Hand-over after the visit to the workshop-machine maker

They need an analogue panel voltmeter, 0 to 300 V AC, 50 or 60 Hz, so that the operator sees a weak supply before starting the motor. They take 200,000 a year. It is a cheap product: price decides the order.

**Reading**
- Evenly divided scale, a mark every 10 V, class 2.5 to IEC 60051, settled within 4 s.
- They would like a sweep of 85 to 95 degrees, like the gauges beside it.
- It must read the same on upright and sloping panels, in sheet steel or plastic.
- Nobody adjusts it in the field.
- The scale should be clear, and the works should not draw the eye.
- The line it measures is its only supply. It stays connected all the time.

**Room**
- Front no larger than 50 x 50 mm, and no more than 10 mm proud of the panel.
- No more than 35 mm behind the panel's front face, terminals included.
- 50 g at most.

**Panel, already punched**
- 1 to 3 mm thick, with a 40 mm hole.
- Two 3.2 mm fixing holes. Seen from the front, one is 17.2 mm left of and 15.7 mm above the centre of the large hole, the other 17.2 mm right and 15.7 mm below.
- The meter goes in from the front and is held by M3 nuts behind.
- Wires end in M3 ring lugs, up to two a terminal, each 0.8 mm thick.

**Handling**
- A 50 N thumb on the middle of the front.
- A fingernail prying at the top edge with 30 N.
- 50 N sideways on a terminal from its wire, and 50 N inward from a nut driver.
- Nuts tightened to 0.5 Nm.

**Surroundings**
- Indoors, 0 to 50 °C, with fine dust and no washing.
- 2 kV insulation test between the terminals and the panel.

---

## What the brief fixes

The punched panel sets the rear: everything behind the flange must pass a 40 mm hole, and the two studs have their places. Class 2.5 allows 7.5 V of error. The line must drive the pointer, yet the works sit behind a thin plastic window. The handling loads are far larger than anything the movement makes.

## An even scale from an AC line

| Choice | Option | Result |
|---|---|---|
| Movement | Moving iron | Torque goes with the square of voltage: 30 V moves the pointer 1% of its sweep. Rejected |
| | Moving coil with rectifier | 30 V moves it 10%. Chosen |
| Voltage drop | Small transformer | About 30 g on a 35 g meter breaks the 50 g limit. Rejected |
| | Series resistors | 0.23 W of heat. Chosen |
| Magnet | Outside the coil | Stray field meets the panel, so steel and plastic panels read differently. Rejected |
| | Inside the coil, with an iron ring round it | The ring closes the field. Chosen |

A 200 kilohm resistor stands in each leg, ahead of a diode bridge. The mean of 300 V AC is 270 V, and 270 V / 400 kilohm = 0.68 mA. Each resistor makes 0.11 W against its 0.75 W rating. With one in each leg, either alone limits a fault to 300 V / 200 kilohm = 1.5 mA.

## A long pointer through a round hole

In a 45 mm front with the pivot at the hole's centre, the pointer could reach only about 20 mm. I lower it by 8.2 mm. The barrel's lowest point is then 8.2 + 10.8 = 19.0 mm from the hole's centre, 1 mm inside the edge. The pointer reaches 24 mm, and marks on a 22 mm radius stand 1.09 mm apart. The figures, one for every 100 V, stand outside the marks, where the pointer never covers them.

## Torque, field and sweep

Two phosphor bronze hairsprings carry the current and return the pointer. Each is 98 mm of 0.05 x 0.2 mm strip, so at 85 degrees E·w·t³·θ/12L gives 3.5 µNm, or 6.9 µNm for the pair. The coil has 600 turns of 0.03 mm wire. It needs 6.9 µNm / (600 x 0.68 mA x 7 x 13.4 mm²) = 0.18 T in the gap.

The core is an alnico block, 12 x 7 x 5 mm, between two iron shoes that make it round at 11.8 mm. The yoke has a 15 mm bore. The coil clears the core by 0.45 mm and the yoke by 0.49 mm. Its aluminium former is a closed loop, so eddy currents damp the swing.

The short magnet sets the current. There is 1.6 mm of air on each side of the core, and 0.18 T across 3.2 mm takes 460 A, or 92 kA/m from 5 mm of magnet. With 270 kilohm resistors, 0.5 mA would need 0.25 T, or 127 kA/m. Alnico 8 has hardly any flux left there, so 300 V would not reach full scale. The 0.17 W rating in the program is still that of 270 kilohm and must rise to 0.23 W.

The frame's seats under the magnet limit the sweep. The stops allow nearly 90 degrees, and there the coil clears the seats by 0.5 mm. The scale takes 85 of these, so over 2 degrees of overtravel remain at each end. Nearly 5 degrees at each end would leave the coil only about 0.2 mm, before any play in the bearings, and a 90 degree scale with as much overtravel would make it strike. An 80 degree scale would need 6% less field, but falls 5 degrees short of the sweep they would like.

## Bearings, zero and balance

Hardened points turn in glass jewels, each set in an M2 screw that adjusts the end play. The glass also keeps the live pivots off the frame. Each spring's outer end is soldered to a brass lever held by a bowed washer. Turning the lever at the works sets zero, so no adjuster pierces the cover. A cross behind the pointer carries three small weights that bring the balance onto the axis.

## Keeping the line away from fingers

The resistors and diodes belong on the board, in a chamber behind a 1 mm partition. They aren't in the model yet, and must fit into the 1.4 mm between board and partition, beside the slack of the leads. The line pins are about 5.5 mm from the nearest lead hole in the partition. The terminals are moulded into a separate plate with a barrier between them.

The clear cover hooks over the flange at the top and takes two screws at the bottom. A step inside it closes on the case's rim against dust. Small prisms, moulded into an 18 mm band across its lower half, blur the movement without a masking operation.

## Materials and processes at 200,000 a year

| Piece | Material | Process and what it asks |
|---|---|---|
| Case, terminal plate | Flame-retardant ABS | Moulded round their studs; draft, 1.2 mm case walls |
| Cover | Polycarbonate | Moulded in a polished tool; 1.5 mm window, gaps in the lower skirt for the hooks' slide |
| Stops; bushes | ABS; PA6 | Moulded; small gates |
| Frame | Zinc | Die-cast in one pull, then drilled and tapped |
| Pole shoes | Sintered iron | Pressed; one section |
| Yoke | Mild steel | Sawn from tube, zinc plated |
| Dial, pointer | Aluminium 5052 | Stamped and painted; marks and figures sunk 0.15 mm in 0.5 mm sheet |
| Former | Aluminium 1050 | Stamped, wrapped, welded shut, anodised |
| Levers; spring washers | Brass; phosphor bronze | Progressive dies |
| Hairsprings | Phosphor bronze | Coiled and heat-set; turns never touch |
| Pivot bases, bearing screws, terminals | Brass | Cold-headed |
| Balance weights | Brass | Coiled from wire |
| Mounting studs | Steel | Cold-headed, zinc plated |
| Rectifier board | FR4 | Etched and machine-placed |

Bought: magnet, pivots, jewels, winding and lead wire, resistors, diodes, tapping screws, nuts, and flat, lock and nylon washers.

## Building it from the coil outward

1. Wind the coil; add bases, pivots, pointer, weights and springs.
2. Cement the shoes to the magnet, put this core inside the coil, and slide both into the frame. The coil is 15.5 mm over its pivots and the bridges stand 16 mm apart.
3. Fit the bearings and levers, then slide the yoke on from the rear.
4. Cement the stops into the case, screw in the movement, solder its leads to the board and close the barrel.
5. Slide the dial under the pointer. Its opening runs out at the bottom for this.
6. Set zero and balance. Magnetise the core, then weaken it until 300 V reads full scale.
7. Fit the cover and test the insulation.

## Check against the brief

| Target | Verdict |
|---|---|
| Even scale, 10 V marks | Met: 31 marks, equally spaced, with figures at 0, 100, 200 and 300 V |
| Class 2.5; 4 s; any slope or panel | To be tested, with 200 kilohm resistors and 0.18 T |
| Sweep 85 to 95 degrees | Met: 85 |
| No field adjustment; no other supply | Met: zero is set at the works, and the line alone drives the coil, at 50 and 60 Hz alike |
| Always connected | To be tested: 0.23 W in a closed chamber at 50 °C |
| Works not drawing the eye | To be judged: about 2.5 mm of the dial's opening lies above the prisms |
| Front 50 x 50 mm, 10 mm proud | Met: 45 x 45 and 9.8 mm |
| 35 mm behind | Met: 31 mm |
| 50 g | Met: 35 g |
| Panel holes, 1 to 3 mm | Met: 3 mm panel, washers and nut take 6.4 of the 8 mm studs |
| Two lugs a terminal | Met: 5.0 of 6 mm |
| 50 N thumb | To be tested: the window sinks up to 1.4 mm, not counting its grooves, and has 1.9 mm to the bearing screw |
| 30 N nail | To be tested: 30 N / (2 x 5 x 0.38 mm) = 8 MPa on the hooks, but the skirt may spread |
| Terminal loads, 0.5 Nm | To be tested: about 17 MPa shear in the ABS round the knurls. These must still be drawn: terminals and studs have plain round steps, which could turn |
| 0 to 50 °C, dust | To be tested |
| 2 kV | To be tested: from pointer to stud, by way of the dial, there is 1.25 mm of air and 1 mm of ABS |
| Low price | Not costed: pieces, tools and assembly must be priced at 200,000 a year before release |

The thumb is the main weak spot. A 42 mm square window, 1.5 mm thick, sinks 0.7 mm under 50 N with clamped edges and 1.4 mm with free ones. With a cover only 9 mm proud and stops 0.5 mm taller, the stops would stand 0.7 mm behind it and the front bearing screw 1.1 mm, so it could touch both. The cover is therefore 9.8 mm proud, and the stops stand 2.0 mm behind the window and the screw 1.9 mm. The 0.5 mm beyond a 1.4 mm sink is for the prisms' grooves, which thin the window by up to 0.3 mm and are not in that sum. The hooks' small catch is the other compromise: it lets the cover snap on, but leaves little to hold against prying.

design.py (build123d, millimetres) builds the pieces and their assembly, and ends with product, the parts list, where each made piece names the folder of its shop programs. Its other words: bodies: what moves as one, the first standing still; joins: how the copies of a body hold; joints: a tree, each at 0 in the pose drawn; holds_by: the pair that keeps a setting, or hand, or load; stops: copies that meet at the end of a range; springs: their two ends; cables: drawn only; order: each copy with the way it comes from, and how far; show: about six seconds of the product at work; stands: false if it is held, hung or bolted down; mounted: what a wall, door or bench holds; in_place: wound, tied or threaded where it sits; yearly: how many are made in a year; spec: the ratings, loads, sizes and flows of such a product.

FILE: design.py
"""Square moving-coil panel voltmeter, 0 to 300 V AC.

In each piece z points out of the panel and y points up."""
from math import asin, atan2, cos, degrees, hypot, radians, sin, tan

from build123d import *


# Cover; places are measured from the middle of the front, heights from the panel
FACE, DEPTH, CORNER, EDGE, COVER_WALL, DRAFT = 45, 9.8, 1.5, 0.8, 1.5, 1
WINDOW_Z = DEPTH - COVER_WALL
RIM_GAP, SKIRT = 0.3, 1.1  # the flange seats on the panel, and the cover's thinner skirt stays clear of it
HOOK_X, HOOK_L, HOOK, HOOK_LAND, HOOK_Z, HOOK_PLAY = 7, 5, 0.5, 0.1, 1.3, 0.05  # two catches inside the top of the skirt
HOOK_Y = FACE / 2 - SKIRT - HOOK
BAND_TOP, PRISM_X, PRISM_Y, PRISM_COLUMNS, PRISM_ROWS = -2.9, 2, 1.5, 20, 12
GROOVE_W, GROOVE_DEPTH, GROOVE_SLOPE = 1, 0.3, 55  # in the outer face
RIB_X, RIB_Y, RIB_W, RIB_H, RIB_PLAY = 14.8, -2.6, 1, 0.8, 0.1
COVER_SCREW_AT, LAND_D, SINK_D, SINK = 17.3, 5.2, 4.2, 0.3
COVER_SCREWS = [(side * COVER_SCREW_AT, -COVER_SCREW_AT) for side in (-1, 1)]

# Screws that form their threads in the case
SCREW_D, HEAD_D, PAN_H, RECESS_L, RECESS_W = 2, 3.6, 1.3, 2.3, 0.6
SCREW_L, DIAL_SCREW_L, PLATE_SCREW_L, SCREW_PITCH = 6, 5, 8, 0.6
CLEAR_D, PILOT_D, BOSS_D, POST_Z, TIP_ROOM = 2.2, 1.65, 4.2, 7.6, 0.5

# Dial; scale, arch and stops are measured from the coil's axis
AXIS_Y = -8.2
DIAL_W, DIAL_BOTTOM, DIAL_T, DIAL_Z, DIAL_CORNER = 41.4, -13.5, 0.5, 2.5, 0.3
DIAL_HOLE = 2.4  # lets the dial find its place between the stops
DIAL_SCREWS = [(side * 16.7, -3.9) for side in (-1, 1)]
SWING, DIVISIONS, SCALE_R, ARC_W = 85, 30, 22, 0.3
MARK_DEPTH = 0.15  # the scale is engraved and filled instead of printed
TICKS = {10: (2.7, 0.4), 5: (2, 0.3), 1: (1.5, 0.25)}  # every n-th tick: length, width
FIGURE_R, FIGURE_W, FIGURE_H, FIGURE_LINE, FIGURE_PITCH = 27, 1.1, 2, 0.25, 1.5  # at the longest ticks
ARCH_R, ARCH_FOOT, SLOT_W = 8.3, 5, 1.8
STOP_X, STOP_Y, STOP_D, STOP_TOP = 8.3, 7, 1.4, 6.3
STOP_SEAT, STOP_FOOT_D, STOP_FOOT_L, STOP_HOLE, STOP_BOSS_D = 1.2, 1, 2, 1.1, 3
STOPS = [(side * STOP_X, AXIS_Y + STOP_Y) for side in (-1, 1)]

# Case
WALL, FLANGE, RIM_W = 1.2, 42.6, 1.6
SPIGOT_D, SPIGOT_H = 39, 3.3  # fits a round panel cut-out of 40
BORE_D, BARREL_H, CORE_DRAFT, EAR_W = 19.2, 22.4, 0.5, 4.8
PARTITION_Z, PARTITION_T, CHAMBER_D = -19, 1, 18.8  # parts the movement from the board and the slack of the leads
LEAD_WAYS, LEAD_WAY_D = [(0, -8.2), (0, 4)], 1.2  # through the partition, from the coil's axis; plus, minus
FLOOR_Z = WALL - SPIGOT_H
STUDS, STUD_PAD_D = [(side * 17.2, -side * 15.7) for side in (-1, 1)], 7.6  # on a diagonal
STUD_D, STUD_PITCH, STUD_POINT, STUD_EDGE, STUD_L, TERMINAL_L = 3, 0.5, 0.3, 0.15, 8, 6  # M3
STUD_SHOULDER, STUD_HEAD = (4.4, 0.6), (5.6, 0.9)  # diameter, height
M3_WASHER_T, M3_NUT_H = 0.5, 2.4

# Terminal plate and board; places are measured from the coil's axis, heights from the back of the plate
PLATE_T, BARRIER_L = 2.4, 12
TERMINALS = [(side * 5, -3.4) for side in (-1, 1)]
SHOULDER, KNURL, COLLAR, PIN = (4.8, 1), (6.2, 0.8), (4.8, 1), (1.7, 1.3)  # diameter, height
PROUD = 0.2  # of shoulder and collar, so that neither nut nor board bears on plastic
BOARD_D, BOARD_T, BOARD_HOLE = 18.4, 0.8, 1.9
BOARD_Z = SHOULDER[1] + KNURL[1] + COLLAR[1] - PROUD
LEAD_PADS, LEAD_HOLE, LEAD_D = [(0, 1.6), (0, 3.4)], 0.6, 0.6  # plus, minus

# Movement; heights are measured from the middle of the core, and both ends are alike
CORE_D, CORE_H, MAGNET_W, MAGNET_L, SHOE_W, SHOE_R = 11.8, 7, 12, 5, 10, 0.2
YOKE_D, YOKE_WALL, YOKE_H = 17, 1, 8
CEMENT = 0.05  # a side
FRAME_W, OPENING, BRIDGE_Z, BRIDGE_T, FRAME_R, OPENING_R = 5, 11.2, 8, 1.8, 2, 0.6  # the pivots pass between the bridges as the coil goes in
SEAT_T, EAR_X, EAR_T = 0.8, 12.7, 1.4
CORE_Z = FLOOR_Z - YOKE_H / 2
EAR_SCREWS = [(side * EAR_X, AXIS_Y) for side in (-1, 1)]
EAR_WEB_Z = (FLOOR_Z - BARREL_H) / 2  # between the holes of the frame's and the plate's screws
FORMER_L, FORMER_H, FORMER_T, FORMER_R = 13, 8.5, 0.15, 0.6
LIP_RELIEF, SADDLE_H, SADDLE_L, HORN_H, HORN_L = 0.2, 0.5, 2, 0.3, 1
WINDING_W, WINDING_T = 2.2, 0.4
COIL_TURNS, COIL_OHMS = 600, 640  # the springs take 6.9 uNm at full scale: 0.68 mA in 0.18 T, to which the magnet is weakened
BASE_D, BASE_H, HUB_D, HUB_H = 2.9, 0.8, 1.4, 1.6
PIVOT_D, PIVOT_L, PIVOT_SUNK, POINT, TIP_R = 0.6, 1.8, 1.2, 55, 0.04
JEWEL_D, JEWEL_H, VEE, VEE_DEPTH, CUP_R, END_PLAY = 1, 0.6, 80, 0.3, 0.1, 0.03
BEARING_D, BEARING_PITCH, BEARING_L, BEARING_POINT, DRIVE_W, DRIVE_DEPTH = 2, 0.4, 5, 0.1, 0.4, 0.5  # M2
NOSE_D, NOSE_L, JEWEL_SEAT, SETTING_BORE, SETTING_T = 1.5, 0.8, 1.02, 0.8, 0.1
SPRING_T, SPRING_W, SPRING_TURNS = 0.05, 0.2, 6
LEVER_T, LEVER_W, LEVER_HEAD, TAB_W, TAB_Y, LEVER_SET = 0.2, 4, 4, 1.4, 4.5, 6
LEVER_RING_D, LEVER_HOLE, LUG_Y, LUG_W, LUG_HOLE = 5, 3.3, -6, 2, 0.8
BUSH_W, BUSH_T, BUSH_KEY, BUSH_D, BUSH_L, BUSH_BORE = 7.2, 0.6, 0.8, 3.1, 0.6, 2.1
BUSH_EDGE = FRAME_W / 2 + CEMENT + BUSH_T
WASHER_T, LOCK_NUT_H = 0.3, 1  # M2
BOW_T, BOW_D, BOW_ANGLE, BOW_R, BOW_FREE = 0.15, 5, 12, 2, 5  # spring washer; the last is how much further it is bowed when free
BASE_Z = FORMER_H / 2 + SADDLE_H
HUB_TOP = BASE_Z + BASE_H + HUB_H
SPRING_Z = HUB_TOP - 1.5 * SPRING_W
PIVOT_Z = HUB_TOP - PIVOT_SUNK
JEWEL_Z = PIVOT_Z + PIVOT_L + END_PLAY - VEE_DEPTH
LEVER_Z = BRIDGE_Z + BRIDGE_T + BUSH_T
TAB_L = LEVER_Z - SPRING_Z + SPRING_W / 2
BOW_SLOPE = radians(BOW_ANGLE / 2)
BOW_PEAK = (BOW_R + BOW_T / 2) * (1 / cos(BOW_SLOPE) - 1) - BOW_T / 2

# Pointer
POINTER_T, REACH, STEM_W, CRANK_Y, CRANK_H = 0.2, 24, 0.5, 6.8, 4.8
BLADE_FROM, BLADE_RAMP, BLADE_W, TIP_W = 15.5, 0.5, 0.9, 0.6
TAIL_L, ARM_L, ARM_W, POINTER_HOLE = 7.2, 4.7, 0.8, 1.5  # balance cross
WEIGHT_WIRE, WEIGHT_TURNS, TAIL_WEIGHT, ARM_WEIGHT = 0.4, 5, 5, 3.1  # the tail's weight balances the painted blade
WEIGHT_BORE = hypot(ARM_W, POINTER_T)
POINTER_Z = BASE_Z + BASE_H

UP = (Align.CENTER, Align.CENTER, Align.MIN)
DOWN = (Align.CENTER, Align.CENTER, Align.MAX)


def pillars(places, d, start, end, taper=DRAFT, rounding=0):
    """Drafted round bosses, or cored holes, that narrow from start to end."""
    length = abs(end - start)
    radii = (d / 2, d / 2 - length * tan(radians(taper)))
    with BuildPart(mode=Mode.PRIVATE) as pillar:
        Cone(*(radii if end > start else radii[::-1]), length, align=UP)
        if rounding:
            fillet(pillar.edges().filter_by(GeomType.CIRCLE).sort_by(SortBy.RADIUS)[0], rounding)
    return [Pos(x, y, min(start, end)) * pillar.part for x, y in places]


def bent_strip(path, t, radius, width):
    """A strip along a path of (y, z) on its middle plane; radius is that inside its bends."""
    with BuildPart() as strip:
        with BuildSketch(Plane.YZ):
            with BuildLine():
                FilletPolyline(path, radius=radius + t / 2)
                offset(amount=t / 2, kind=Kind.INTERSECTION)
            make_face()
        extrude(amount=width / 2, both=True)
    return strip.part


def make_cover():
    inside, skirt = FACE - 2 * COVER_WALL, FACE - 2 * SKIRT
    with BuildPart() as hollow:
        with BuildSketch():
            RectangleRounded(inside, inside, CORNER / 3)
        extrude(amount=WINDOW_Z, taper=DRAFT)
        fillet(hollow.edges().group_by(Axis.Z)[-1], COVER_WALL / 4)
        with BuildSketch():  # leaves a step that closes on the case's rim all round
            RectangleRounded(skirt, skirt, CORNER / 3)
        extrude(amount=DIAL_Z, taper=DRAFT)
        with BuildSketch(Plane.XY.offset(DIAL_Z + DIAL_T + RIB_PLAY)):  # ribs that keep the dial's edge from lifting
            with Locations((-RIB_X, inside / 2), (RIB_X, inside / 2)):
                RectangleRounded(RIB_W, 2 * RIB_H, RIB_W / 3)
            with Locations((-inside / 2, RIB_Y), (inside / 2, RIB_Y)):
                RectangleRounded(2 * RIB_H, RIB_W, RIB_W / 3)
        extrude(amount=DEPTH, taper=-DRAFT / 2, mode=Mode.SUBTRACT)
        with BuildSketch(Plane.YZ.offset(-HOOK_X), Plane.YZ.offset(HOOK_X)):  # hooks, with a lead-in from the skirt's edge
            Polygon((skirt / 2, RIM_GAP), (skirt / 2, HOOK_Z), (HOOK_Y, HOOK_Z), (HOOK_Y, HOOK_Z - HOOK_LAND), align=None)
        extrude(amount=HOOK_L / 2, both=True, mode=Mode.SUBTRACT)
        with Locations((-HOOK_X, -FACE / 2), (HOOK_X, -FACE / 2)):  # gaps in the lower skirt let the hooks' slides out, and take a blade to lift the cover
            Box(HOOK_L, 2 * COVER_WALL, DIAL_Z, align=UP)
        add(pillars(COVER_SCREWS, LAND_D, WINDOW_Z, POST_Z), mode=Mode.SUBTRACT)
    with BuildPart() as cover:
        with BuildSketch(Plane.XY.offset(RIM_GAP)):
            RectangleRounded(FACE, FACE, CORNER)
        extrude(amount=DEPTH - RIM_GAP, taper=DRAFT)
        fillet(cover.edges().group_by(Axis.Z)[-1], EDGE)
        add(hollow, mode=Mode.SUBTRACT)
        band = Plane((0, BAND_TOP - PRISM_ROWS * PRISM_Y / 2, DEPTH))  # crossed V-grooves leave the prisms
        with BuildSketch(band), GridLocations(0, PRISM_Y, 1, PRISM_ROWS + 1):
            Rectangle(inside + GROOVE_W / 2, GROOVE_W)
        extrude(amount=-GROOVE_DEPTH, taper=GROOVE_SLOPE, mode=Mode.SUBTRACT)
        with BuildSketch(band), GridLocations(PRISM_X, 0, PRISM_COLUMNS + 1, 1):
            Rectangle(GROOVE_W, PRISM_ROWS * PRISM_Y + GROOVE_W)
        extrude(amount=-GROOVE_DEPTH, taper=GROOVE_SLOPE, mode=Mode.SUBTRACT)
        add(pillars(COVER_SCREWS, LAND_D, DEPTH - 2 * GROOVE_DEPTH, DEPTH))  # a plain land round each screw
        with Locations([(x, y, DEPTH) for x, y in COVER_SCREWS]):
            CounterSinkHole(CLEAR_D / 2, SINK_D / 2, counter_sink_angle=90)
    return cover.part


def barrel_outline():
    """The barrel with a rib on each side, which takes the screws of frame and terminal plate."""
    with BuildSketch() as outline:
        Circle(BORE_D / 2 + WALL)
        SlotCenterToCenter(2 * EAR_X, EAR_W)
        fillet([v for v in outline.vertices() if abs(v.X) < EAR_X - 1 and abs(v.Y) > 1], EDGE)
    return outline.sketch


def hook_rebate():
    """In the back of the flange's top edge; the cover's hooks catch in it."""
    with BuildPart(mode=Mode.PRIVATE) as rebate:
        with BuildSketch(), Locations((0, HOOK_Y - 2 * HOOK_PLAY)):
            Rectangle(FACE, RIM_W, align=(Align.CENTER, Align.MIN))
        extrude(amount=HOOK_Z + HOOK_PLAY, taper=DRAFT)
    return rebate.part


def case_moulding():
    axis = [(0, AXIS_Y)]
    with BuildPart() as case:
        with BuildSketch():
            RectangleRounded(FLANGE, FLANGE, CORNER / 3)
        extrude(amount=DIAL_Z, taper=DRAFT)
        with BuildSketch(Plane.XY.offset(DIAL_Z)):  # leaves a rim
            RectangleRounded(FLANGE - 2 * RIM_W, FLANGE - 2 * RIM_W, CORNER / 3)
        extrude(amount=WALL - DIAL_Z, taper=DRAFT, mode=Mode.SUBTRACT)
        add(hook_rebate(), mode=Mode.SUBTRACT)
        add(pillars(STUDS, STUD_PAD_D, WALL, DIAL_Z))
        add(pillars([(0, 0)], SPIGOT_D, 0, -SPIGOT_H, rounding=WALL / 4))
        add(pillars([(0, 0)], SPIGOT_D - 2 * WALL, DIAL_Z, FLOOR_Z, rounding=WALL / 3), mode=Mode.SUBTRACT)
        extrude(Pos(0, AXIS_Y, FLOOR_Z) * barrel_outline(), -BARREL_H - FLOOR_Z, taper=CORE_DRAFT)
        add(pillars(COVER_SCREWS, BOSS_D, WALL, POST_Z))
        add(pillars(DIAL_SCREWS, BOSS_D, FLOOR_Z, DIAL_Z))
        add(pillars(STOPS, STOP_BOSS_D, FLOOR_Z, STOP_SEAT))
        add(pillars(axis, BORE_D, STOP_SEAT, PARTITION_Z, CORE_DRAFT, WALL / 4), mode=Mode.SUBTRACT)
        add(pillars(axis, CHAMBER_D, -BARREL_H, PARTITION_Z - PARTITION_T, CORE_DRAFT, WALL / 4), mode=Mode.SUBTRACT)
        for places, mouth, bottom in (
            (COVER_SCREWS, POST_Z, DEPTH - SINK - SCREW_L - TIP_ROOM),
            (DIAL_SCREWS, DIAL_Z, DIAL_Z + DIAL_T - DIAL_SCREW_L - TIP_ROOM),
            (EAR_SCREWS, FLOOR_Z, EAR_WEB_Z + WALL),
            (EAR_SCREWS, -BARREL_H, EAR_WEB_Z - WALL),
        ):
            add(pillars(places, PILOT_D, mouth, bottom, CORE_DRAFT), mode=Mode.SUBTRACT)
        with Locations([(x, y, STOP_SEAT) for x, y in STOPS]):
            Cylinder(STOP_HOLE / 2, STOP_FOOT_L + TIP_ROOM, align=DOWN, mode=Mode.SUBTRACT)
        with Locations([(x, AXIS_Y + y, PARTITION_Z) for x, y in LEAD_WAYS]):
            Cylinder(LEAD_WAY_D / 2, PARTITION_T, align=DOWN, mode=Mode.SUBTRACT)
    return case.part


def make_case():
    with BuildPart() as case:
        add(case_moulding())
        with Locations(STUDS):  # the studs are moulded in
            add(make_mounting_stud(), mode=Mode.SUBTRACT)
    return case.part


def plate_moulding():
    with BuildPart() as plate:
        extrude(barrel_outline(), PLATE_T, taper=DRAFT)
        with BuildSketch(), Locations((0, TERMINALS[0][1])):  # barrier between the terminals, as high as they are
            SlotOverall(BARRIER_L, WALL, rotation=90)
        extrude(amount=-PROUD - TERMINAL_L, taper=DRAFT)
        with GridLocations(2 * EAR_X, 0, 2, 1):
            Hole(CLEAR_D / 2)
    return plate.part


def make_terminal_plate():
    with BuildPart() as plate:
        add(plate_moulding())
        with Locations([(x, y, -PROUD) for x, y in TERMINALS]):  # the terminals are moulded in
            add(make_terminal(), mode=Mode.SUBTRACT)
    return plate.part


def dial_outline():
    with BuildSketch() as outline:
        with Locations((0, DIAL_W / 2)):
            Rectangle(DIAL_W, DIAL_W / 2 - DIAL_BOTTOM, align=(Align.CENTER, Align.MAX))
        with Locations((0, AXIS_Y)):
            Circle(ARCH_R, mode=Mode.SUBTRACT)
        with Locations((0, AXIS_Y + ARCH_FOOT)):
            Rectangle(2 * STOP_X + SLOT_W, DIAL_W, align=(Align.CENTER, Align.MAX), mode=Mode.SUBTRACT)
        with Locations([(x, y - STOP_Y / 2) for x, y in STOPS]):
            SlotCenterToCenter(STOP_Y, SLOT_W, rotation=90, mode=Mode.SUBTRACT)
        rows = outline.vertices().group_by(Axis.Y)
        fillet(rows[0] + rows[-1] + [v for v in outline.vertices() if abs(v.X) < STOP_X and v.Y < AXIS_Y + STOP_Y - 1], DIAL_CORNER)
    return outline.sketch


def figure(digit):
    """A squared 0, 1, 2 or 3; the scale needs no others."""
    gap = (FIGURE_H - 3 * FIGURE_LINE) / 2
    with BuildSketch(mode=Mode.PRIVATE) as outline:
        if digit == "1":
            Rectangle(FIGURE_LINE, FIGURE_H)
        else:
            RectangleRounded(FIGURE_W, FIGURE_H, FIGURE_LINE / 2)
            if digit == "0":
                Rectangle(FIGURE_W - 2 * FIGURE_LINE, FIGURE_H - 2 * FIGURE_LINE, mode=Mode.SUBTRACT)
            else:  # the upper gap opens to the left, the lower one to the right in a 2
                for side, level in ((-1, 1), (1 if digit == "2" else -1, -1)):
                    with Locations((side * FIGURE_LINE, level * (gap + FIGURE_LINE) / 2)):
                        Rectangle(FIGURE_W, gap, mode=Mode.SUBTRACT)
    return outline.sketch


def scale_marks():
    """The arc, a tick for every 10 V and a figure for every 100 V."""
    with BuildSketch() as marks:
        with BuildLine():
            CenterArc((0, AXIS_Y), SCALE_R, 90 - SWING / 2, SWING)
        trace(line_width=ARC_W)
        with Locations((0, AXIS_Y)):
            for i in range(DIVISIONS + 1):
                length, width = next(size for every, size in TICKS.items() if i % every == 0)
                with PolarLocations(SCALE_R + length / 2, 1, 90 + SWING / 2 - i * SWING / DIVISIONS):
                    Rectangle(length, width)
        for i in range(0, DIVISIONS + 1, max(TICKS)):
            volts, angle = str(10 * i), radians(90 + SWING / 2 - i * SWING / DIVISIONS)
            for n, digit in enumerate(volts):
                x = FIGURE_R * cos(angle) + (n - (len(volts) - 1) / 2) * FIGURE_PITCH
                add(Pos(x, AXIS_Y + FIGURE_R * sin(angle)) * figure(digit))
    return marks.sketch


def make_dial():
    with BuildPart() as dial:
        extrude(dial_outline(), DIAL_T)
        with Locations(DIAL_SCREWS):
            Hole(DIAL_HOLE / 2)
        extrude(Pos(Z=DIAL_T) * scale_marks(), MARK_DEPTH, dir=(0, 0, -1), mode=Mode.SUBTRACT)
    return dial.part


def make_stop():
    with BuildPart() as stop:
        add(pillars([(0, 0)], STOP_D + 0.1, 0, STOP_TOP - STOP_SEAT, CORE_DRAFT, STOP_D / 3))
        Cylinder(STOP_FOOT_D / 2, STOP_FOOT_L, align=DOWN)
    return stop.part


def magnet_pocket():
    """Open upward only: its floor and walls centre the core in the air gap."""
    with BuildPart(mode=Mode.PRIVATE) as pocket:
        with BuildSketch(Plane.XZ.offset(MAGNET_L / 2)):
            Rectangle(MAGNET_W + 2 * CEMENT, CORE_H + 2 * CEMENT)
        extrude(amount=-MAGNET_L - SEAT_T, taper=-DRAFT / 2)
    return pocket.part


def frame_casting():
    """A closed loop that holds the magnet and both bearings, with two ears; its sides are the yoke's pilot."""
    with BuildPart() as frame:
        with BuildSketch(Plane.XZ):
            RectangleRounded(YOKE_D, 2 * (BRIDGE_Z + BRIDGE_T), FRAME_R)
            RectangleRounded(OPENING, 2 * BRIDGE_Z, OPENING_R, mode=Mode.SUBTRACT)
        extrude(amount=FRAME_W / 2, both=True, taper=DRAFT)
        with BuildSketch(Plane.XZ):  # seats under the magnet's ends
            Rectangle(YOKE_D, CORE_H + 2 * SEAT_T)
            Rectangle(OPENING, 2 * CORE_H, mode=Mode.SUBTRACT)
        extrude(amount=MAGNET_L / 2 + SEAT_T, taper=DRAFT)
        Cylinder(YOKE_D / 2 - YOKE_WALL - CEMENT, 3 * BRIDGE_Z, mode=Mode.INTERSECT)
        add(magnet_pocket(), mode=Mode.SUBTRACT)
        with BuildSketch(Plane.XY.offset(YOKE_H / 2)):  # ears, without draft so that they seat flat
            SlotCenterToCenter(2 * EAR_X, FRAME_W)
            Rectangle(MAGNET_W, 2 * FRAME_W, mode=Mode.SUBTRACT)
        extrude(amount=EAR_T)
    return frame.part


def make_frame():
    with BuildPart() as frame:
        add(frame_casting())
        Hole(BEARING_D / 2)
        with GridLocations(2 * EAR_X, 0, 2, 1):
            Hole(CLEAR_D / 2)
    return frame.part


def make_magnet():
    with BuildPart() as magnet:
        Box(MAGNET_W, MAGNET_L, CORE_H)
    return magnet.part


def shoe_outline():
    with BuildSketch() as outline:
        Circle(CORE_D / 2)
        with Locations((0, MAGNET_L / 2)):
            Rectangle(SHOE_W, CORE_D, align=(Align.CENTER, Align.MIN), mode=Mode.INTERSECT)
        fillet(outline.vertices(), SHOE_R)
    return outline.sketch


def make_pole_shoe():
    """Spreads the flux evenly over the coil's swing, which makes the scale even."""
    with BuildPart() as shoe:
        extrude(shoe_outline(), CORE_H / 2, both=True)
    return shoe.part

def make_yoke():
    with BuildPart() as yoke:
        Cylinder(YOKE_D / 2, YOKE_H)
        Hole(YOKE_D / 2 - YOKE_WALL)
    return yoke.part


def loop(inner, outer, width):
    """A rectangular loop round the core, its faces measured from the floor of the former's channel."""
    with BuildPart(mode=Mode.PRIVATE) as ring:
        with BuildSketch(Plane.YZ):
            for step, mode in ((outer, Mode.ADD), (inner, Mode.SUBTRACT)):
                RectangleRounded(FORMER_L + 2 * step, FORMER_H + 2 * step, FORMER_R + step, mode=mode)
        extrude(amount=width / 2, both=True)
    return ring.part


def make_former():
    """A channel whose lips hold the winding. At each end a base sits on the lips, clear of the wire, centred between four horns."""
    t, side = FORMER_T, (WINDING_W + FORMER_T) / 2
    with BuildPart() as former:
        for turn in (0, 90, 180, 270):  # the lips are notched out at the corners
            length, across = (FORMER_H, FORMER_L) if turn % 180 else (FORMER_L, FORMER_H)
            path = [(-side, across), (-side, (across - t) / 2), (side, (across - t) / 2), (side, across)]
            add(Rot(X=turn) * Rot(Z=90) * bent_strip(path, t, t, length - 2 * (FORMER_R + LIP_RELIEF)))
        with BuildSketch(Plane.YZ):
            Rectangle(FORMER_L + 2 * WINDING_T, 2 * BASE_Z)
            with GridLocations(SADDLE_L + HORN_L, 0, 2, 1):
                Rectangle(HORN_L, 2 * (BASE_Z + HORN_H))
        extrude(amount=WINDING_W, both=True, mode=Mode.INTERSECT)
        add(loop(-t, 0, WINDING_W - 2 * t))
    return former.part


def make_winding():
    with BuildPart() as winding:
        add(loop(0, WINDING_T, WINDING_W))
        fillet([edge for face in winding.faces().filter_by(Axis.X) for edge in face.inner_wires().edges()], FORMER_T)
    return winding.part


def make_pivot_base():
    with BuildPart() as base:
        Cylinder(BASE_D / 2, BASE_H, align=UP)
        Cylinder(HUB_D / 2, BASE_H + HUB_H, align=UP)
        with Locations((0, 0, BASE_H + HUB_H)):
            Hole(PIVOT_D / 2, PIVOT_SUNK)
    return base.part

def rounded_cone(angle, r, tip_r):
    """Half section of a cone that narrows from radius r to a ball end at the origin."""
    half = radians(angle / 2)
    touch = (tip_r * cos(half), -tip_r * (1 - sin(half)))
    with BuildSketch(mode=Mode.PRIVATE) as section:
        with BuildLine():
            foot = touch[1] - (r - touch[0]) / tan(half)
            RadiusArc((0, 0), touch, tip_r)
            Polyline(touch, (r, foot), (r, -PIVOT_L), (0, -PIVOT_L), (0, 0))
        make_face()
    return section.sketch


def make_pivot():
    with BuildPart() as pivot:
        with BuildSketch(Plane.XZ), Locations((0, PIVOT_L)):
            add(rounded_cone(POINT, PIVOT_D / 2, TIP_R))
        revolve()
    return pivot.part


def make_jewel():
    with BuildPart() as jewel:
        Cylinder(JEWEL_D / 2, JEWEL_H, align=UP)
        with BuildSketch(Plane.XZ), Locations((0, VEE_DEPTH)):
            add(rounded_cone(VEE, JEWEL_D, CUP_R))
        revolve(mode=Mode.SUBTRACT)
    return jewel.part


def bearing_screw(lip_bore, lip_h):
    """Threaded from its plain nose to its slotted end. The jewel's face lies at z = 0, and the lip stands before it."""
    with BuildPart() as screw:
        with Locations((0, 0, NOSE_L)):
            Cylinder(BEARING_D / 2, BEARING_L - NOSE_L, align=UP)
        chamfer(screw.edges().filter_by(GeomType.CIRCLE), BEARING_POINT)
        with Locations((0, 0, -lip_h)):
            Cylinder(NOSE_D / 2, NOSE_L + lip_h, align=UP)
        Cylinder(JEWEL_SEAT / 2, JEWEL_H, align=UP, mode=Mode.SUBTRACT)
        Cylinder(lip_bore / 2, lip_h, align=DOWN, mode=Mode.SUBTRACT)
        with Locations((0, 0, BEARING_L)):
            Box(BEARING_D, DRIVE_W, DRIVE_DEPTH, align=DOWN, mode=Mode.SUBTRACT)
    return screw.part


def make_bearing_screw():
    """Its lip is spun over the jewel, which also keeps the live pivot off the frame."""
    return bearing_screw(SETTING_BORE, SETTING_T)


def spring_arcs():
    """Radius and angle of each arc, from the hub out to the lever's tab."""
    inner, outer = HUB_D / 2 + SPRING_T / 2, TAB_Y - SPRING_T / 2
    count = 2 * SPRING_TURNS
    return [(inner + (outer - inner) * i / count, 180 if 0 < i < count else 90) for i in range(count + 1)]


def make_hairspring():
    with BuildPart() as spring:
        with BuildSketch():
            with BuildLine():
                at, heading = (0, spring_arcs()[0][0]), (-1, 0)
                for radius, angle in spring_arcs():
                    arc = JernArc(at, heading, radius, angle)
                    at, heading = arc @ 1, arc % 1
                offset(amount=SPRING_T / 2, kind=Kind.INTERSECTION)
            make_face()
        extrude(amount=SPRING_W)
    return spring.part


def pointer_outline(crank=0):
    """The flat pointer; crank is the length that its two bends take up."""
    with BuildSketch() as outline:
        Circle(BASE_D / 2)
        Rectangle(2 * ARM_L, ARM_W)
        Rectangle(ARM_W, TAIL_L, align=(Align.CENTER, Align.MAX))
        half = [(STEM_W / 2, 0), (STEM_W / 2, BLADE_FROM + crank), (BLADE_W / 2, BLADE_FROM + BLADE_RAMP + crank), (TIP_W / 2, REACH + crank)]
        Polygon(*half, *[(-x, y) for x, y in reversed(half)], align=None)
        fillet(outline.vertices(), POINTER_T / 2)
    return outline.sketch


def make_pointer():
    low, high = POINTER_T / 2, POINTER_T / 2 + CRANK_H
    with BuildPart() as pointer:
        extrude(pointer_outline(), CRANK_H + POINTER_T)
        add(bent_strip([(-REACH, low), (CRANK_Y, low), (CRANK_Y, high), (2 * REACH, high)], POINTER_T, POINTER_T, REACH), mode=Mode.INTERSECT)
        Hole(POINTER_HOLE / 2)
    return pointer.part


def make_balance_weight():
    with BuildPart() as weight:
        Cylinder(WEIGHT_BORE / 2 + WEIGHT_WIRE, (WEIGHT_TURNS + 1) * WEIGHT_WIRE)
        Hole(WEIGHT_BORE / 2)
    return weight.part


def lever_outline(tab_end):
    with BuildSketch() as outline:
        Circle(LEVER_RING_D / 2)
        Rectangle(LEVER_W, LEVER_HEAD, align=(Align.CENTER, Align.MIN))
        Rectangle(TAB_W, tab_end, align=(Align.CENTER, Align.MIN))
        with Locations((0, LUG_Y / 2)):
            SlotCenterToCenter(-LUG_Y, LUG_W, rotation=90)
        fillet([v for v in outline.vertices() if LUG_Y / 2 < v.Y < tab_end - 0.1 and abs(v.Y) > 0.1], LEVER_T)
    return outline.sketch


def make_zero_lever():
    corner = TAB_Y + LEVER_T / 2
    with BuildPart() as lever:
        extrude(lever_outline(TAB_Y + 1), TAB_L, both=True)
        add(bent_strip([(2 * LUG_Y, LEVER_T / 2), (corner, LEVER_T / 2), (corner, -2 * TAB_L)], LEVER_T, LEVER_T, 2 * LEVER_W), mode=Mode.INTERSECT)
        Hole(LEVER_HOLE / 2)
        with Locations((0, LUG_Y)):
            Hole(LUG_HOLE / 2)
    return lever.part


def make_spring_washer():
    """Bowed across its middle; its crown, at z = 0, bears on the insulating washer."""
    with BuildPart() as ring:
        add(bent_strip([(y, BOW_PEAK - abs(y) * tan(BOW_SLOPE)) for y in (-BOW_D, 0, BOW_D)], BOW_T, BOW_R, 2 * BOW_D))
        with BuildSketch():
            Ellipse(BOW_D / 2, BOW_D / 2 * cos(BOW_SLOPE))
        extrude(amount=BOW_D, both=True, mode=Mode.INTERSECT)
        Hole(LEVER_HOLE / 2)
    return ring.part


def make_insulating_bush():
    """The lever turns on its spigot, and the lock nut seats on that. One edge keys it on the bridge and stops the lever's tab."""
    with BuildPart() as bush:
        with BuildSketch(), Locations((0, BUSH_EDGE)):
            RectangleRounded(BUSH_W, BUSH_EDGE + FRAME_W / 2, BUSH_T / 3, align=(Align.CENTER, Align.MAX))
        extrude(amount=-BUSH_T)
        with BuildSketch(), Locations((0, BUSH_EDGE)):
            RectangleRounded(BUSH_W, BUSH_T, BUSH_T / 3, align=(Align.CENTER, Align.MAX))
        extrude(amount=-BUSH_T - BUSH_KEY)
        Cylinder(BUSH_D / 2, BUSH_L, align=UP)
        Hole(BUSH_BORE / 2)
    return bush.part


def stud_profile(shank_d, length, steps):
    """Half outline: a pointed shank under z = 0, and above it steps of (diameter, height) with broken edges."""
    points, r, z = [(0, -length), (shank_d / 2 - STUD_POINT, -length), (shank_d / 2, STUD_POINT - length)], shank_d / 2, 0
    for d, height in steps:
        if d / 2 > r:
            points += [(r, z), (d / 2 - STUD_EDGE, z), (d / 2, z + STUD_EDGE)]
        else:
            points += [(r, z - STUD_EDGE), (r - STUD_EDGE, z), (d / 2, z)]
        r, z = d / 2, z + height
    return points + [(r, z - STUD_EDGE), (r - STUD_EDGE, z), (0, z)]


def stud(length, steps):
    with BuildPart() as body:
        with BuildSketch(Plane.XZ):
            Polygon(*stud_profile(STUD_D, length, steps), align=None)
        revolve()
    return body.part


def make_mounting_stud():
    """Its shoulder lies flush with the flange, so that the nut clamps the panel on steel."""
    return stud(STUD_L, [STUD_SHOULDER, STUD_HEAD])


def make_terminal():
    """The nut clamps the lugs on the shoulder, the knurl takes its torque, and the board is soldered on the pin."""
    return stud(TERMINAL_L, [SHOULDER, KNURL, COLLAR, PIN])


def make_board():
    with BuildPart() as board:
        Cylinder(BOARD_D / 2, BOARD_T, align=UP)
        with Locations(TERMINALS):
            Hole(BOARD_HOLE / 2)
        with Locations(LEAD_PADS):
            Hole(LEAD_HOLE / 2)
    return board.part


def cross_recess():
    with BuildPart() as recess:
        with BuildSketch():
            Rectangle(RECESS_L, RECESS_W)
            Rectangle(RECESS_W, RECESS_L)
        extrude(amount=-RECESS_L / 2)
        Cone(RECESS_W / 3, RECESS_L / 2, RECESS_L / 2, align=DOWN, mode=Mode.INTERSECT)
    return recess.part


def make_cover_screw():
    with BuildPart() as screw:
        Cone(SCREW_D / 2, HEAD_D / 2, (HEAD_D - SCREW_D) / 2, align=DOWN)
        Cylinder(SCREW_D / 2, SCREW_L, align=DOWN)
        chamfer(screw.edges().sort_by(Axis.Z)[0], SCREW_PITCH / 2)
        add(cross_recess(), mode=Mode.SUBTRACT)
    return screw.part


def pan_screw(length):
    with BuildPart() as screw:
        Cylinder(HEAD_D / 2, PAN_H, align=UP)
        fillet(screw.edges().sort_by(Axis.Z)[-1], EDGE)
        Cylinder(SCREW_D / 2, length, align=DOWN)
        chamfer(screw.edges().sort_by(Axis.Z)[0], SCREW_PITCH / 2)
        with Locations((0, 0, PAN_H)):
            add(cross_recess(), mode=Mode.SUBTRACT)
    return screw.part


def washer(bore, outside, t):
    with BuildPart() as ring:
        Cylinder(outside / 2, t, align=UP)
        Hole(bore / 2)
    return ring.part


def nut(thread, flats, height):
    with BuildPart() as body:
        with BuildSketch():
            RegularPolygon(flats / 2, 6, major_radius=False)
            Circle(thread / 2, mode=Mode.SUBTRACT)
        extrude(amount=height)
    return body.part


# Places in the product
METER = Location((0, 0, FACE / 2), (90, 0, 0))
CORE = METER * Pos(0, AXIS_Y, CORE_Z)
COIL = CORE * Rot(Z=SWING / 2)  # at rest on zero
FLIP = Rot(X=180)
ENDS = [CORE, CORE * FLIP]
LEVERS = [CORE * Rot(Z=-LEVER_SET), CORE * FLIP]
PLATE = METER * Pos(0, AXIS_Y, -BARREL_H - PLATE_T)
BOARD = PLATE * Pos(Z=BOARD_Z)
STUD_PLACES = [PLATE * Pos(x, y, -PROUD) for x, y in TERMINALS] + [METER * Pos(x, y) for x, y in STUDS]
SEATS = [place * FLIP for place in STUD_PLACES]  # where the lugs and the panel go
WEIGHTS = [Pos(0, -TAIL_WEIGHT) * Rot(X=90), Pos(-ARM_WEIGHT, 0) * Rot(Y=90), Pos(ARM_WEIGHT, 0) * Rot(Y=90)]

if __name__ == "__main__":
    m3_washer = washer(3.2, 7, M3_WASHER_T)
    assembly = Compound(children=[
        METER * make_case(),  # Case-1
        METER * make_cover(),  # Cover-1
        *[METER * Pos(x, y, DEPTH - SINK) * Rot(Z=a) * make_cover_screw() for (x, y), a in zip(COVER_SCREWS, (0, 45))],  # Cover screw
        METER * Pos(Z=DIAL_Z) * make_dial(),  # Dial-1
        *[METER * Pos(x, y, DIAL_Z + DIAL_T) * Rot(Z=30) * pan_screw(DIAL_SCREW_L) for x, y in DIAL_SCREWS],  # Dial screw
        *[METER * Pos(x, y, STOP_SEAT) * make_stop() for x, y in STOPS],  # Stop
        CORE * make_frame(),  # Frame-1
        *[METER * Pos(x, y, FLOOR_Z + EAR_T) * pan_screw(SCREW_L) for x, y in EAR_SCREWS],  # Frame screw
        CORE * make_magnet(),  # Magnet-1
        *[end * make_pole_shoe() for end in ENDS],  # Pole shoe
        CORE * make_yoke(),  # Yoke-1
        COIL * make_former(),  # Former-1
        COIL * make_winding(),  # Winding-1
        *[end * Pos(Z=BASE_Z) * make_pivot_base() for end in ENDS],  # Pivot base
        *[end * Pos(Z=PIVOT_Z) * make_pivot() for end in ENDS],  # Pivot
        COIL * Pos(Z=POINTER_Z) * make_pointer(),  # Pointer-1
        *[COIL * Pos(Z=POINTER_Z + POINTER_T / 2) * place * make_balance_weight() for place in WEIGHTS],  # Balance weight
        *[end * Pos(Z=SPRING_Z) * make_hairspring() for end in LEVERS],  # Hairspring
        *[end * Pos(Z=JEWEL_Z) * make_jewel() for end in ENDS],  # Jewel
        *[end * Pos(Z=JEWEL_Z) * make_bearing_screw() for end in ENDS],  # Bearing screw
        *[end * Pos(Z=LEVER_Z) * make_insulating_bush() for end in ENDS],  # Insulating bush
        *[end * Pos(Z=LEVER_Z) * make_zero_lever() for end in LEVERS],  # Zero lever
        *[end * Pos(Z=LEVER_Z + BUSH_L) * make_spring_washer() for end in ENDS],  # Spring washer
        *[end * Pos(Z=LEVER_Z + BUSH_L) * washer(2.2, 5, WASHER_T) for end in ENDS],  # Insulating washer
        *[end * Pos(Z=LEVER_Z + BUSH_L + WASHER_T) * nut(BEARING_D, 4, LOCK_NUT_H) for end in ENDS],  # Lock nut
        PLATE * make_terminal_plate(),  # Terminal plate-1
        *[PLATE * Pos(side * EAR_X) * FLIP * pan_screw(PLATE_SCREW_L) for side in (-1, 1)],  # Plate screw
        BOARD * make_board(),  # Rectifier board-1
        *[place * make_terminal() for place in STUD_PLACES[:2]],  # Terminal
        *[place * make_mounting_stud() for place in STUD_PLACES[2:]],  # Mounting stud
        *[seat * m3_washer for seat in SEATS],  # Washer
        *[seat * Pos(Z=M3_WASHER_T) * m3_washer for seat in SEATS],  # Lock washer
        *[seat * Pos(Z=2 * M3_WASHER_T) * nut(STUD_D, 5.5, M3_NUT_H) for seat in SEATS],  # Nut
    ])


def point(place, x=0, y=0, z=0):
    return list((place * Pos(x, y, z)).position)


def made(folder, material, finish, **more):
    return {"folder": folder, "material": material, "finish": finish, **more}


def thread(d, pitch, start, end, male=True):
    return {"male": male, "d": d, "pitch": pitch, "from": [0, 0, start], "to": [0, 0, end]}


def tapping_screw(head, length, plain=0):
    return {"bought": f"{head} cross-recess tapping screw {SCREW_D} x {length}", "material": "steel", "finish": "nickel", "grams": 0.2,
            "threads": [thread(SCREW_D, -SCREW_PITCH, -plain, -length)]}


def put(copies, way=None, travel=12):
    return {"put": copies, **({"from": way, "travel": travel} if way else {})}


def both(*names):
    return [f"{name}-{n}" for name in names for n in (1, 2)]


FRONT, BACK, TOP, DOWNWARD = [0, -1, 0], [0, 1, 0], [0, 0, 1], [0, 0, -1]
SIDES = ((1, FRONT), (2, BACK))
ALONG = [-sin(radians(SWING / 2)), 0, cos(radians(SWING / 2))]  # the pointer
ACROSS = [ALONG[2], 0, -ALONG[0]]
STOP_ANGLE = degrees(atan2(STOP_X, STOP_Y) - asin((STOP_D + STEM_W) / 2 / hypot(STOP_X, STOP_Y)))
TAB_ANGLE = degrees(atan2(TAB_Y, TAB_W / 2) - asin(BUSH_EDGE / hypot(TAB_Y, TAB_W / 2)))
LEAD_Y, LOOP, LOOP_Z = -(YOKE_D + BORE_D) / 4, CHAMBER_D / 3, BOARD_T + LEAD_D
PARTITION = METER * Pos(0, AXIS_Y, PARTITION_Z)

product = {
    "name": "Analogue panel voltmeter, 0 to 300 V AC",
    "yearly": 200000,
    "pieces": {
        "Case": made("case", "ABS V0", "#e6dfc2 plastic"),
        "Terminal plate": made("terminal_plate", "ABS V0", "#e6dfc2 plastic"),
        "Cover": made("cover", "PC", "clear"),
        "Dial": made("dial", "aluminium 5052-H32", "#eef4fb paint", inside="black paint"),
        "Stop": made("stop", "ABS", "white plastic"),
        "Frame": made("frame", "zinc", "zinc", threads=[thread(BEARING_D, BEARING_PITCH, s * BRIDGE_Z, s * (BRIDGE_Z + BRIDGE_T), False) for s in (1, -1)]),
        "Pole shoe": made("pole_shoe", "sintered steel", "blackened steel"),  # the grade is pure iron powder
        "Yoke": made("yoke", "mild steel S235", "zinc steel"),
        "Former": made("former", "aluminium 1050-H14", "aluminium"),
        "Pivot base": made("pivot_base", "brass C260", "brass"),
        "Pointer": made("pointer", "aluminium 5052-H32", "#e8683c paint"),  # only the blade is painted
        "Balance weight": made("balance_weight", "brass C260", "brass"),
        "Hairspring": made("hairspring", "phosphor bronze", "bronze", flexible=True),
        "Bearing screw": made("bearing_screw", "brass C260", "brass", set=True, threads=[thread(BEARING_D, BEARING_PITCH, NOSE_L, BEARING_L)]),
        "Zero lever": made("zero_lever", "brass C260", "brass"),
        "Insulating bush": made("insulating_bush", "PA6", "black plastic"),
        "Spring washer": made("spring_washer", "phosphor bronze", "bronze", flexible=True),
        "Rectifier board": made("rectifier_board", "FR4", "green plastic"),
        "Terminal": made("terminal", "brass C260", "tin", threads=[thread(STUD_D, STUD_PITCH, -STUD_PITCH, -TERMINAL_L)]),
        "Mounting stud": made("mounting_stud", "cold-heading steel C10C", "zinc steel", threads=[thread(STUD_D, STUD_PITCH, -STUD_PITCH, -STUD_L)]),
        "Magnet": {"bought": f"alnico 8 block magnet {MAGNET_W} x {CORE_H} x {MAGNET_L}, oriented through the {MAGNET_L}", "material": "alnico", "finish": "steel", "grams": 3.1},  # magnetised once the yoke is on
        "Winding": {"bought": f"self-bonding enamelled copper wire 0.03, {COIL_TURNS} turns, {COIL_OHMS} ohm", "material": "copper", "finish": "copper", "grams": 0.17},
        "Pivot": {"bought": f"hardened instrument pivot {PIVOT_D} x {PIVOT_L}, {POINT} degrees, ground and lapped to a radius of {TIP_R}", "material": "hardened steel", "finish": "steel", "grams": 0.003},
        "Jewel": {"bought": f"glass vee jewel {JEWEL_D} x {JEWEL_H}, {VEE} degrees, cup radius {CUP_R}", "material": "glass", "finish": "clear", "grams": 0.002},
        "Insulating washer": {"bought": "NYLON M2", "finish": "#f0e6c0 plastic"},
        "Lock nut": {"bought": "ISO4035 M2", "finish": "brass"},
        "Cover screw": tapping_screw("countersunk", SCREW_L, plain=1),
        "Dial screw": tapping_screw("pan head", DIAL_SCREW_L),
        "Frame screw": tapping_screw("pan head", SCREW_L),
        "Plate screw": tapping_screw("pan head", PLATE_SCREW_L),
        "Washer": {"bought": "ISO7089 M3", "finish": "nickel"},
        "Lock washer": {"bought": "DIN137 M3", "finish": "nickel"},
        "Nut": {"bought": "ISO4032 M3", "finish": "nickel"},
    },
    "bodies": {
        "case": ["Case-1"],
        "coil": ["Former-1", "Winding-1", "Pointer-1", *both("Pivot base", "Pivot", "Balance weight"), "Balance weight-3"],
        "lever": ["Zero lever-1", "Hairspring-1"],
    },
    "joins": [
        ["Winding-1", "Former-1", "linked"],  # bonded by hot air as it is wound
        ["Pointer-1", "Pivot base-1", "glue"],
        ["Magnet-1", "Frame-1", "glue"],
        ["Yoke-1", "Frame-1", "glue"],
        ["Zero lever-2", "Insulating bush-2", "glue"],  # the rear lever is preset on the bench and lacquered
        ["Cover-1", "Case-1", "snap"],
        *[[f"Balance weight-{n}", "Pointer-1", "crimp"] for n in (1, 2, 3)],
        *[join for n in (1, 2) for join in (
            [f"Pole shoe-{n}", "Magnet-1", "glue"],
            [f"Pivot base-{n}", "Former-1", "glue"],
            [f"Pivot-{n}", f"Pivot base-{n}", "crimp"],
            [f"Hairspring-{n}", f"Zero lever-{n}", "solder"],
            [f"Jewel-{n}", f"Bearing screw-{n}", "stake"],
            [f"Bearing screw-{n}", "Frame-1", "glue"],  # a drop of lacquer seals the end play
            [f"Lock nut-{n}", f"Bearing screw-{n}", "glue"],  # likewise, once the nut is tight on the bush
            [f"Stop-{n}", "Case-1", "glue"],  # solvent cement
            ["Case-1", f"Mounting stud-{n}", "overmould"],
            [f"Terminal-{n}", "Rectifier board-1", "solder"],
            ["Terminal plate-1", f"Terminal-{n}", "overmould"],
        )],
    ],

    "joints": [
        {"name": "reading", "type": "hinge", "on": "case", "moves": "coil", "at": point(CORE), "axis": BACK, "range": [SWING / 2 - STOP_ANGLE, SWING / 2 + STOP_ANGLE], "holds_by": "load"},
        {"name": "zero", "type": "hinge", "on": "case", "moves": "lever", "at": point(CORE, z=LEVER_Z), "axis": BACK, "range": [-TAB_ANGLE - LEVER_SET, TAB_ANGLE - LEVER_SET], "holds_by": ["Spring washer-1", "Zero lever-1"]},
    ],
    "stops": [
        *[{"joint": "reading", "at": SWING / 2 + s * STOP_ANGLE, "between": ["Pointer-1", f"Stop-{n}"]} for n, s in ((1, -1), (2, 1))],
        *[{"joint": "zero", "at": s * TAB_ANGLE - LEVER_SET, "between": ["Zero lever-1", "Insulating bush-1"]} for s in (-1, 1)],
    ],
    "springs": [  # of opposite hand, and slack at zero
        {"copy": f"Hairspring-{n}", "from": [body, point(end, y=TAB_Y, z=SPRING_Z + SPRING_W / 2)], "to": ["coil", point(end, y=HUB_D / 2, z=SPRING_Z + SPRING_W / 2)]}
        for n, body, end in zip((1, 2), ("lever", "case"), LEVERS)
    ],

    "cables": [
        {"d": LEAD_D, "finish": "red plastic", "through": [  # both leads are drawn through the partition; their slack lies behind it
            ["case", point(BOARD, *LEAD_PADS[0], BOARD_T), FRONT],
            ["case", point(BOARD, 2 * LEAD_D, 0, LOOP_Z), DOWNWARD],
            ["case", point(BOARD, 4 * LEAD_D, -LOOP, LOOP_Z), DOWNWARD],
            ["case", point(PARTITION, *LEAD_WAYS[0], -PARTITION_T), FRONT],
            ["case", point(PARTITION, *LEAD_WAYS[0]), FRONT],
            ["case", point(CORE, y=LEAD_Y, z=-YOKE_H / 2), FRONT],  # tacked to the yoke with cement
            ["case", point(CORE, y=LEAD_Y, z=YOKE_H / 2), FRONT],
            ["lever", point(LEVERS[0], y=LUG_Y, z=LEVER_Z), FRONT],
        ]},
        {"d": LEAD_D, "finish": "black plastic", "through": [
            ["case", point(BOARD, *LEAD_PADS[1], BOARD_T), FRONT],
            ["case", point(BOARD, -2 * LEAD_D, 0, LOOP_Z), DOWNWARD],
            ["case", point(BOARD, -3 * LEAD_D, -LOOP, LOOP_Z), [-1, 0, 0]],
            ["case", point(BOARD, -4 * LEAD_D, 0, LOOP_Z), TOP],
            ["case", point(PARTITION, *LEAD_WAYS[1], -PARTITION_T), FRONT],
            ["case", point(PARTITION, *LEAD_WAYS[1]), FRONT],
            ["case", point(LEVERS[1], y=LUG_Y, z=LEVER_Z + LEVER_T), FRONT],
        ]},
        *[{"d": 0.1, "finish": "copper", "through": [  # the soldered ends of the winding
            ["coil", point(end, y=BASE_D, z=FORMER_H / 2 + WINDING_T), way],
            ["coil", point(end, y=BASE_D / 2, z=BASE_Z + BASE_H / 2), [-c for c in ALONG]],
        ]} for end, way in ((COIL, FRONT), (COIL * Rot(Y=180), BACK))],
    ],
    "order": [
        {"group": "core", "steps": [put(["Magnet-1"]), put(["Pole shoe-1"], TOP), put(["Pole shoe-2"], DOWNWARD)]},
        {"group": "coil", "steps": [
            put(["Former-1"]),
            {"put": ["Winding-1"], "in_place": "wound"},
            *[put([f"{name}-{n}"], way) for name in ("Pivot base", "Pivot") for n, way in SIDES],
            put(["Pointer-1"], FRONT),
            put(["Balance weight-1"], [-c for c in ALONG]),
            put(["Balance weight-2"], [-c for c in ACROSS]),
            put(["Balance weight-3"], ACROSS),
            *[put([f"Hairspring-{n}"], way) for n, way in SIDES],
            put(["@core"], ACROSS, 20),
        ]},
        *[{"group": f"bearing {n}", "steps": [put([f"Jewel-{n}"]), put([f"Bearing screw-{n}"], way)]} for n, way in SIDES],
        {"group": "movement", "steps": [
            put(["Frame-1"]),
            put(["@coil"], TOP, 20),  # the magnet drops into its pocket
            *[put([f"@bearing {n}"], way) for n, way in SIDES],
            *[put([f"{name}-{n}"], way) for name in ("Insulating bush", "Zero lever", "Spring washer", "Insulating washer", "Lock nut") for n, way in SIDES],
            put(["Yoke-1"], BACK, 25),
        ]},
        {"group": "rectifier", "steps": [put(both("Terminal")), put(["Terminal plate-1"], FRONT), put(["Rectifier board-1"], FRONT)]},  # moulded first, soldered last
        put(both("Mounting stud")),  # laid in the case's mould
        put(["Case-1"], FRONT),
        put(both("Stop"), FRONT),
        put(["@movement"], FRONT, 30),
        put(both("Frame screw"), FRONT),
        put(["@rectifier"], BACK),  # the leads are soldered to the board just outside the barrel
        put(both("Plate screw"), BACK),
        put(["Dial-1"], TOP, 40),
        put(both("Dial screw"), FRONT),
        put(["Cover-1"], FRONT),
        put(both("Cover screw"), FRONT),
        *[put([f"{name}-{n}" for n in (1, 2, 3, 4)], BACK) for name in ("Washer", "Lock washer", "Nut")],
    ],
    "show": [
        {"move": {"reading": SWING * 230 / 300}, "seconds": 1.5},
        {"move": {"reading": SWING * 110 / 300}, "seconds": 1.5},
        {"move": {"reading": SWING}, "seconds": 1.5},
        {"move": {"reading": 0}, "seconds": 1.5},
    ],
    "spec": {"size": [FACE, None, FACE], "grams": 35, "volts": 300, "watts": 0.17,
             "loads": [{"on": "Cover-1", "newtons": 50, "way": BACK, "at": point(METER, z=DEPTH)},  # a thumb on the window
                       {"on": "Cover-1", "newtons": 30, "way": FRONT, "at": point(METER, y=FACE / 2, z=DEPTH / 2)},  # a nail behind its top edge
                       {"on": "Terminal-1", "newtons": 50, "way": DOWNWARD}, {"on": "Terminal-2", "newtons": 50, "way": FRONT}],  # a wire, a nut driver
             "mates": [["Mounting stud-1", "M3"], ["Mounting stud-2", "M3"], ["Terminal-1", "M3"], ["Terminal-2", "M3"]]},
    "stands": False,
    "mounted": ["Case-1"],
}
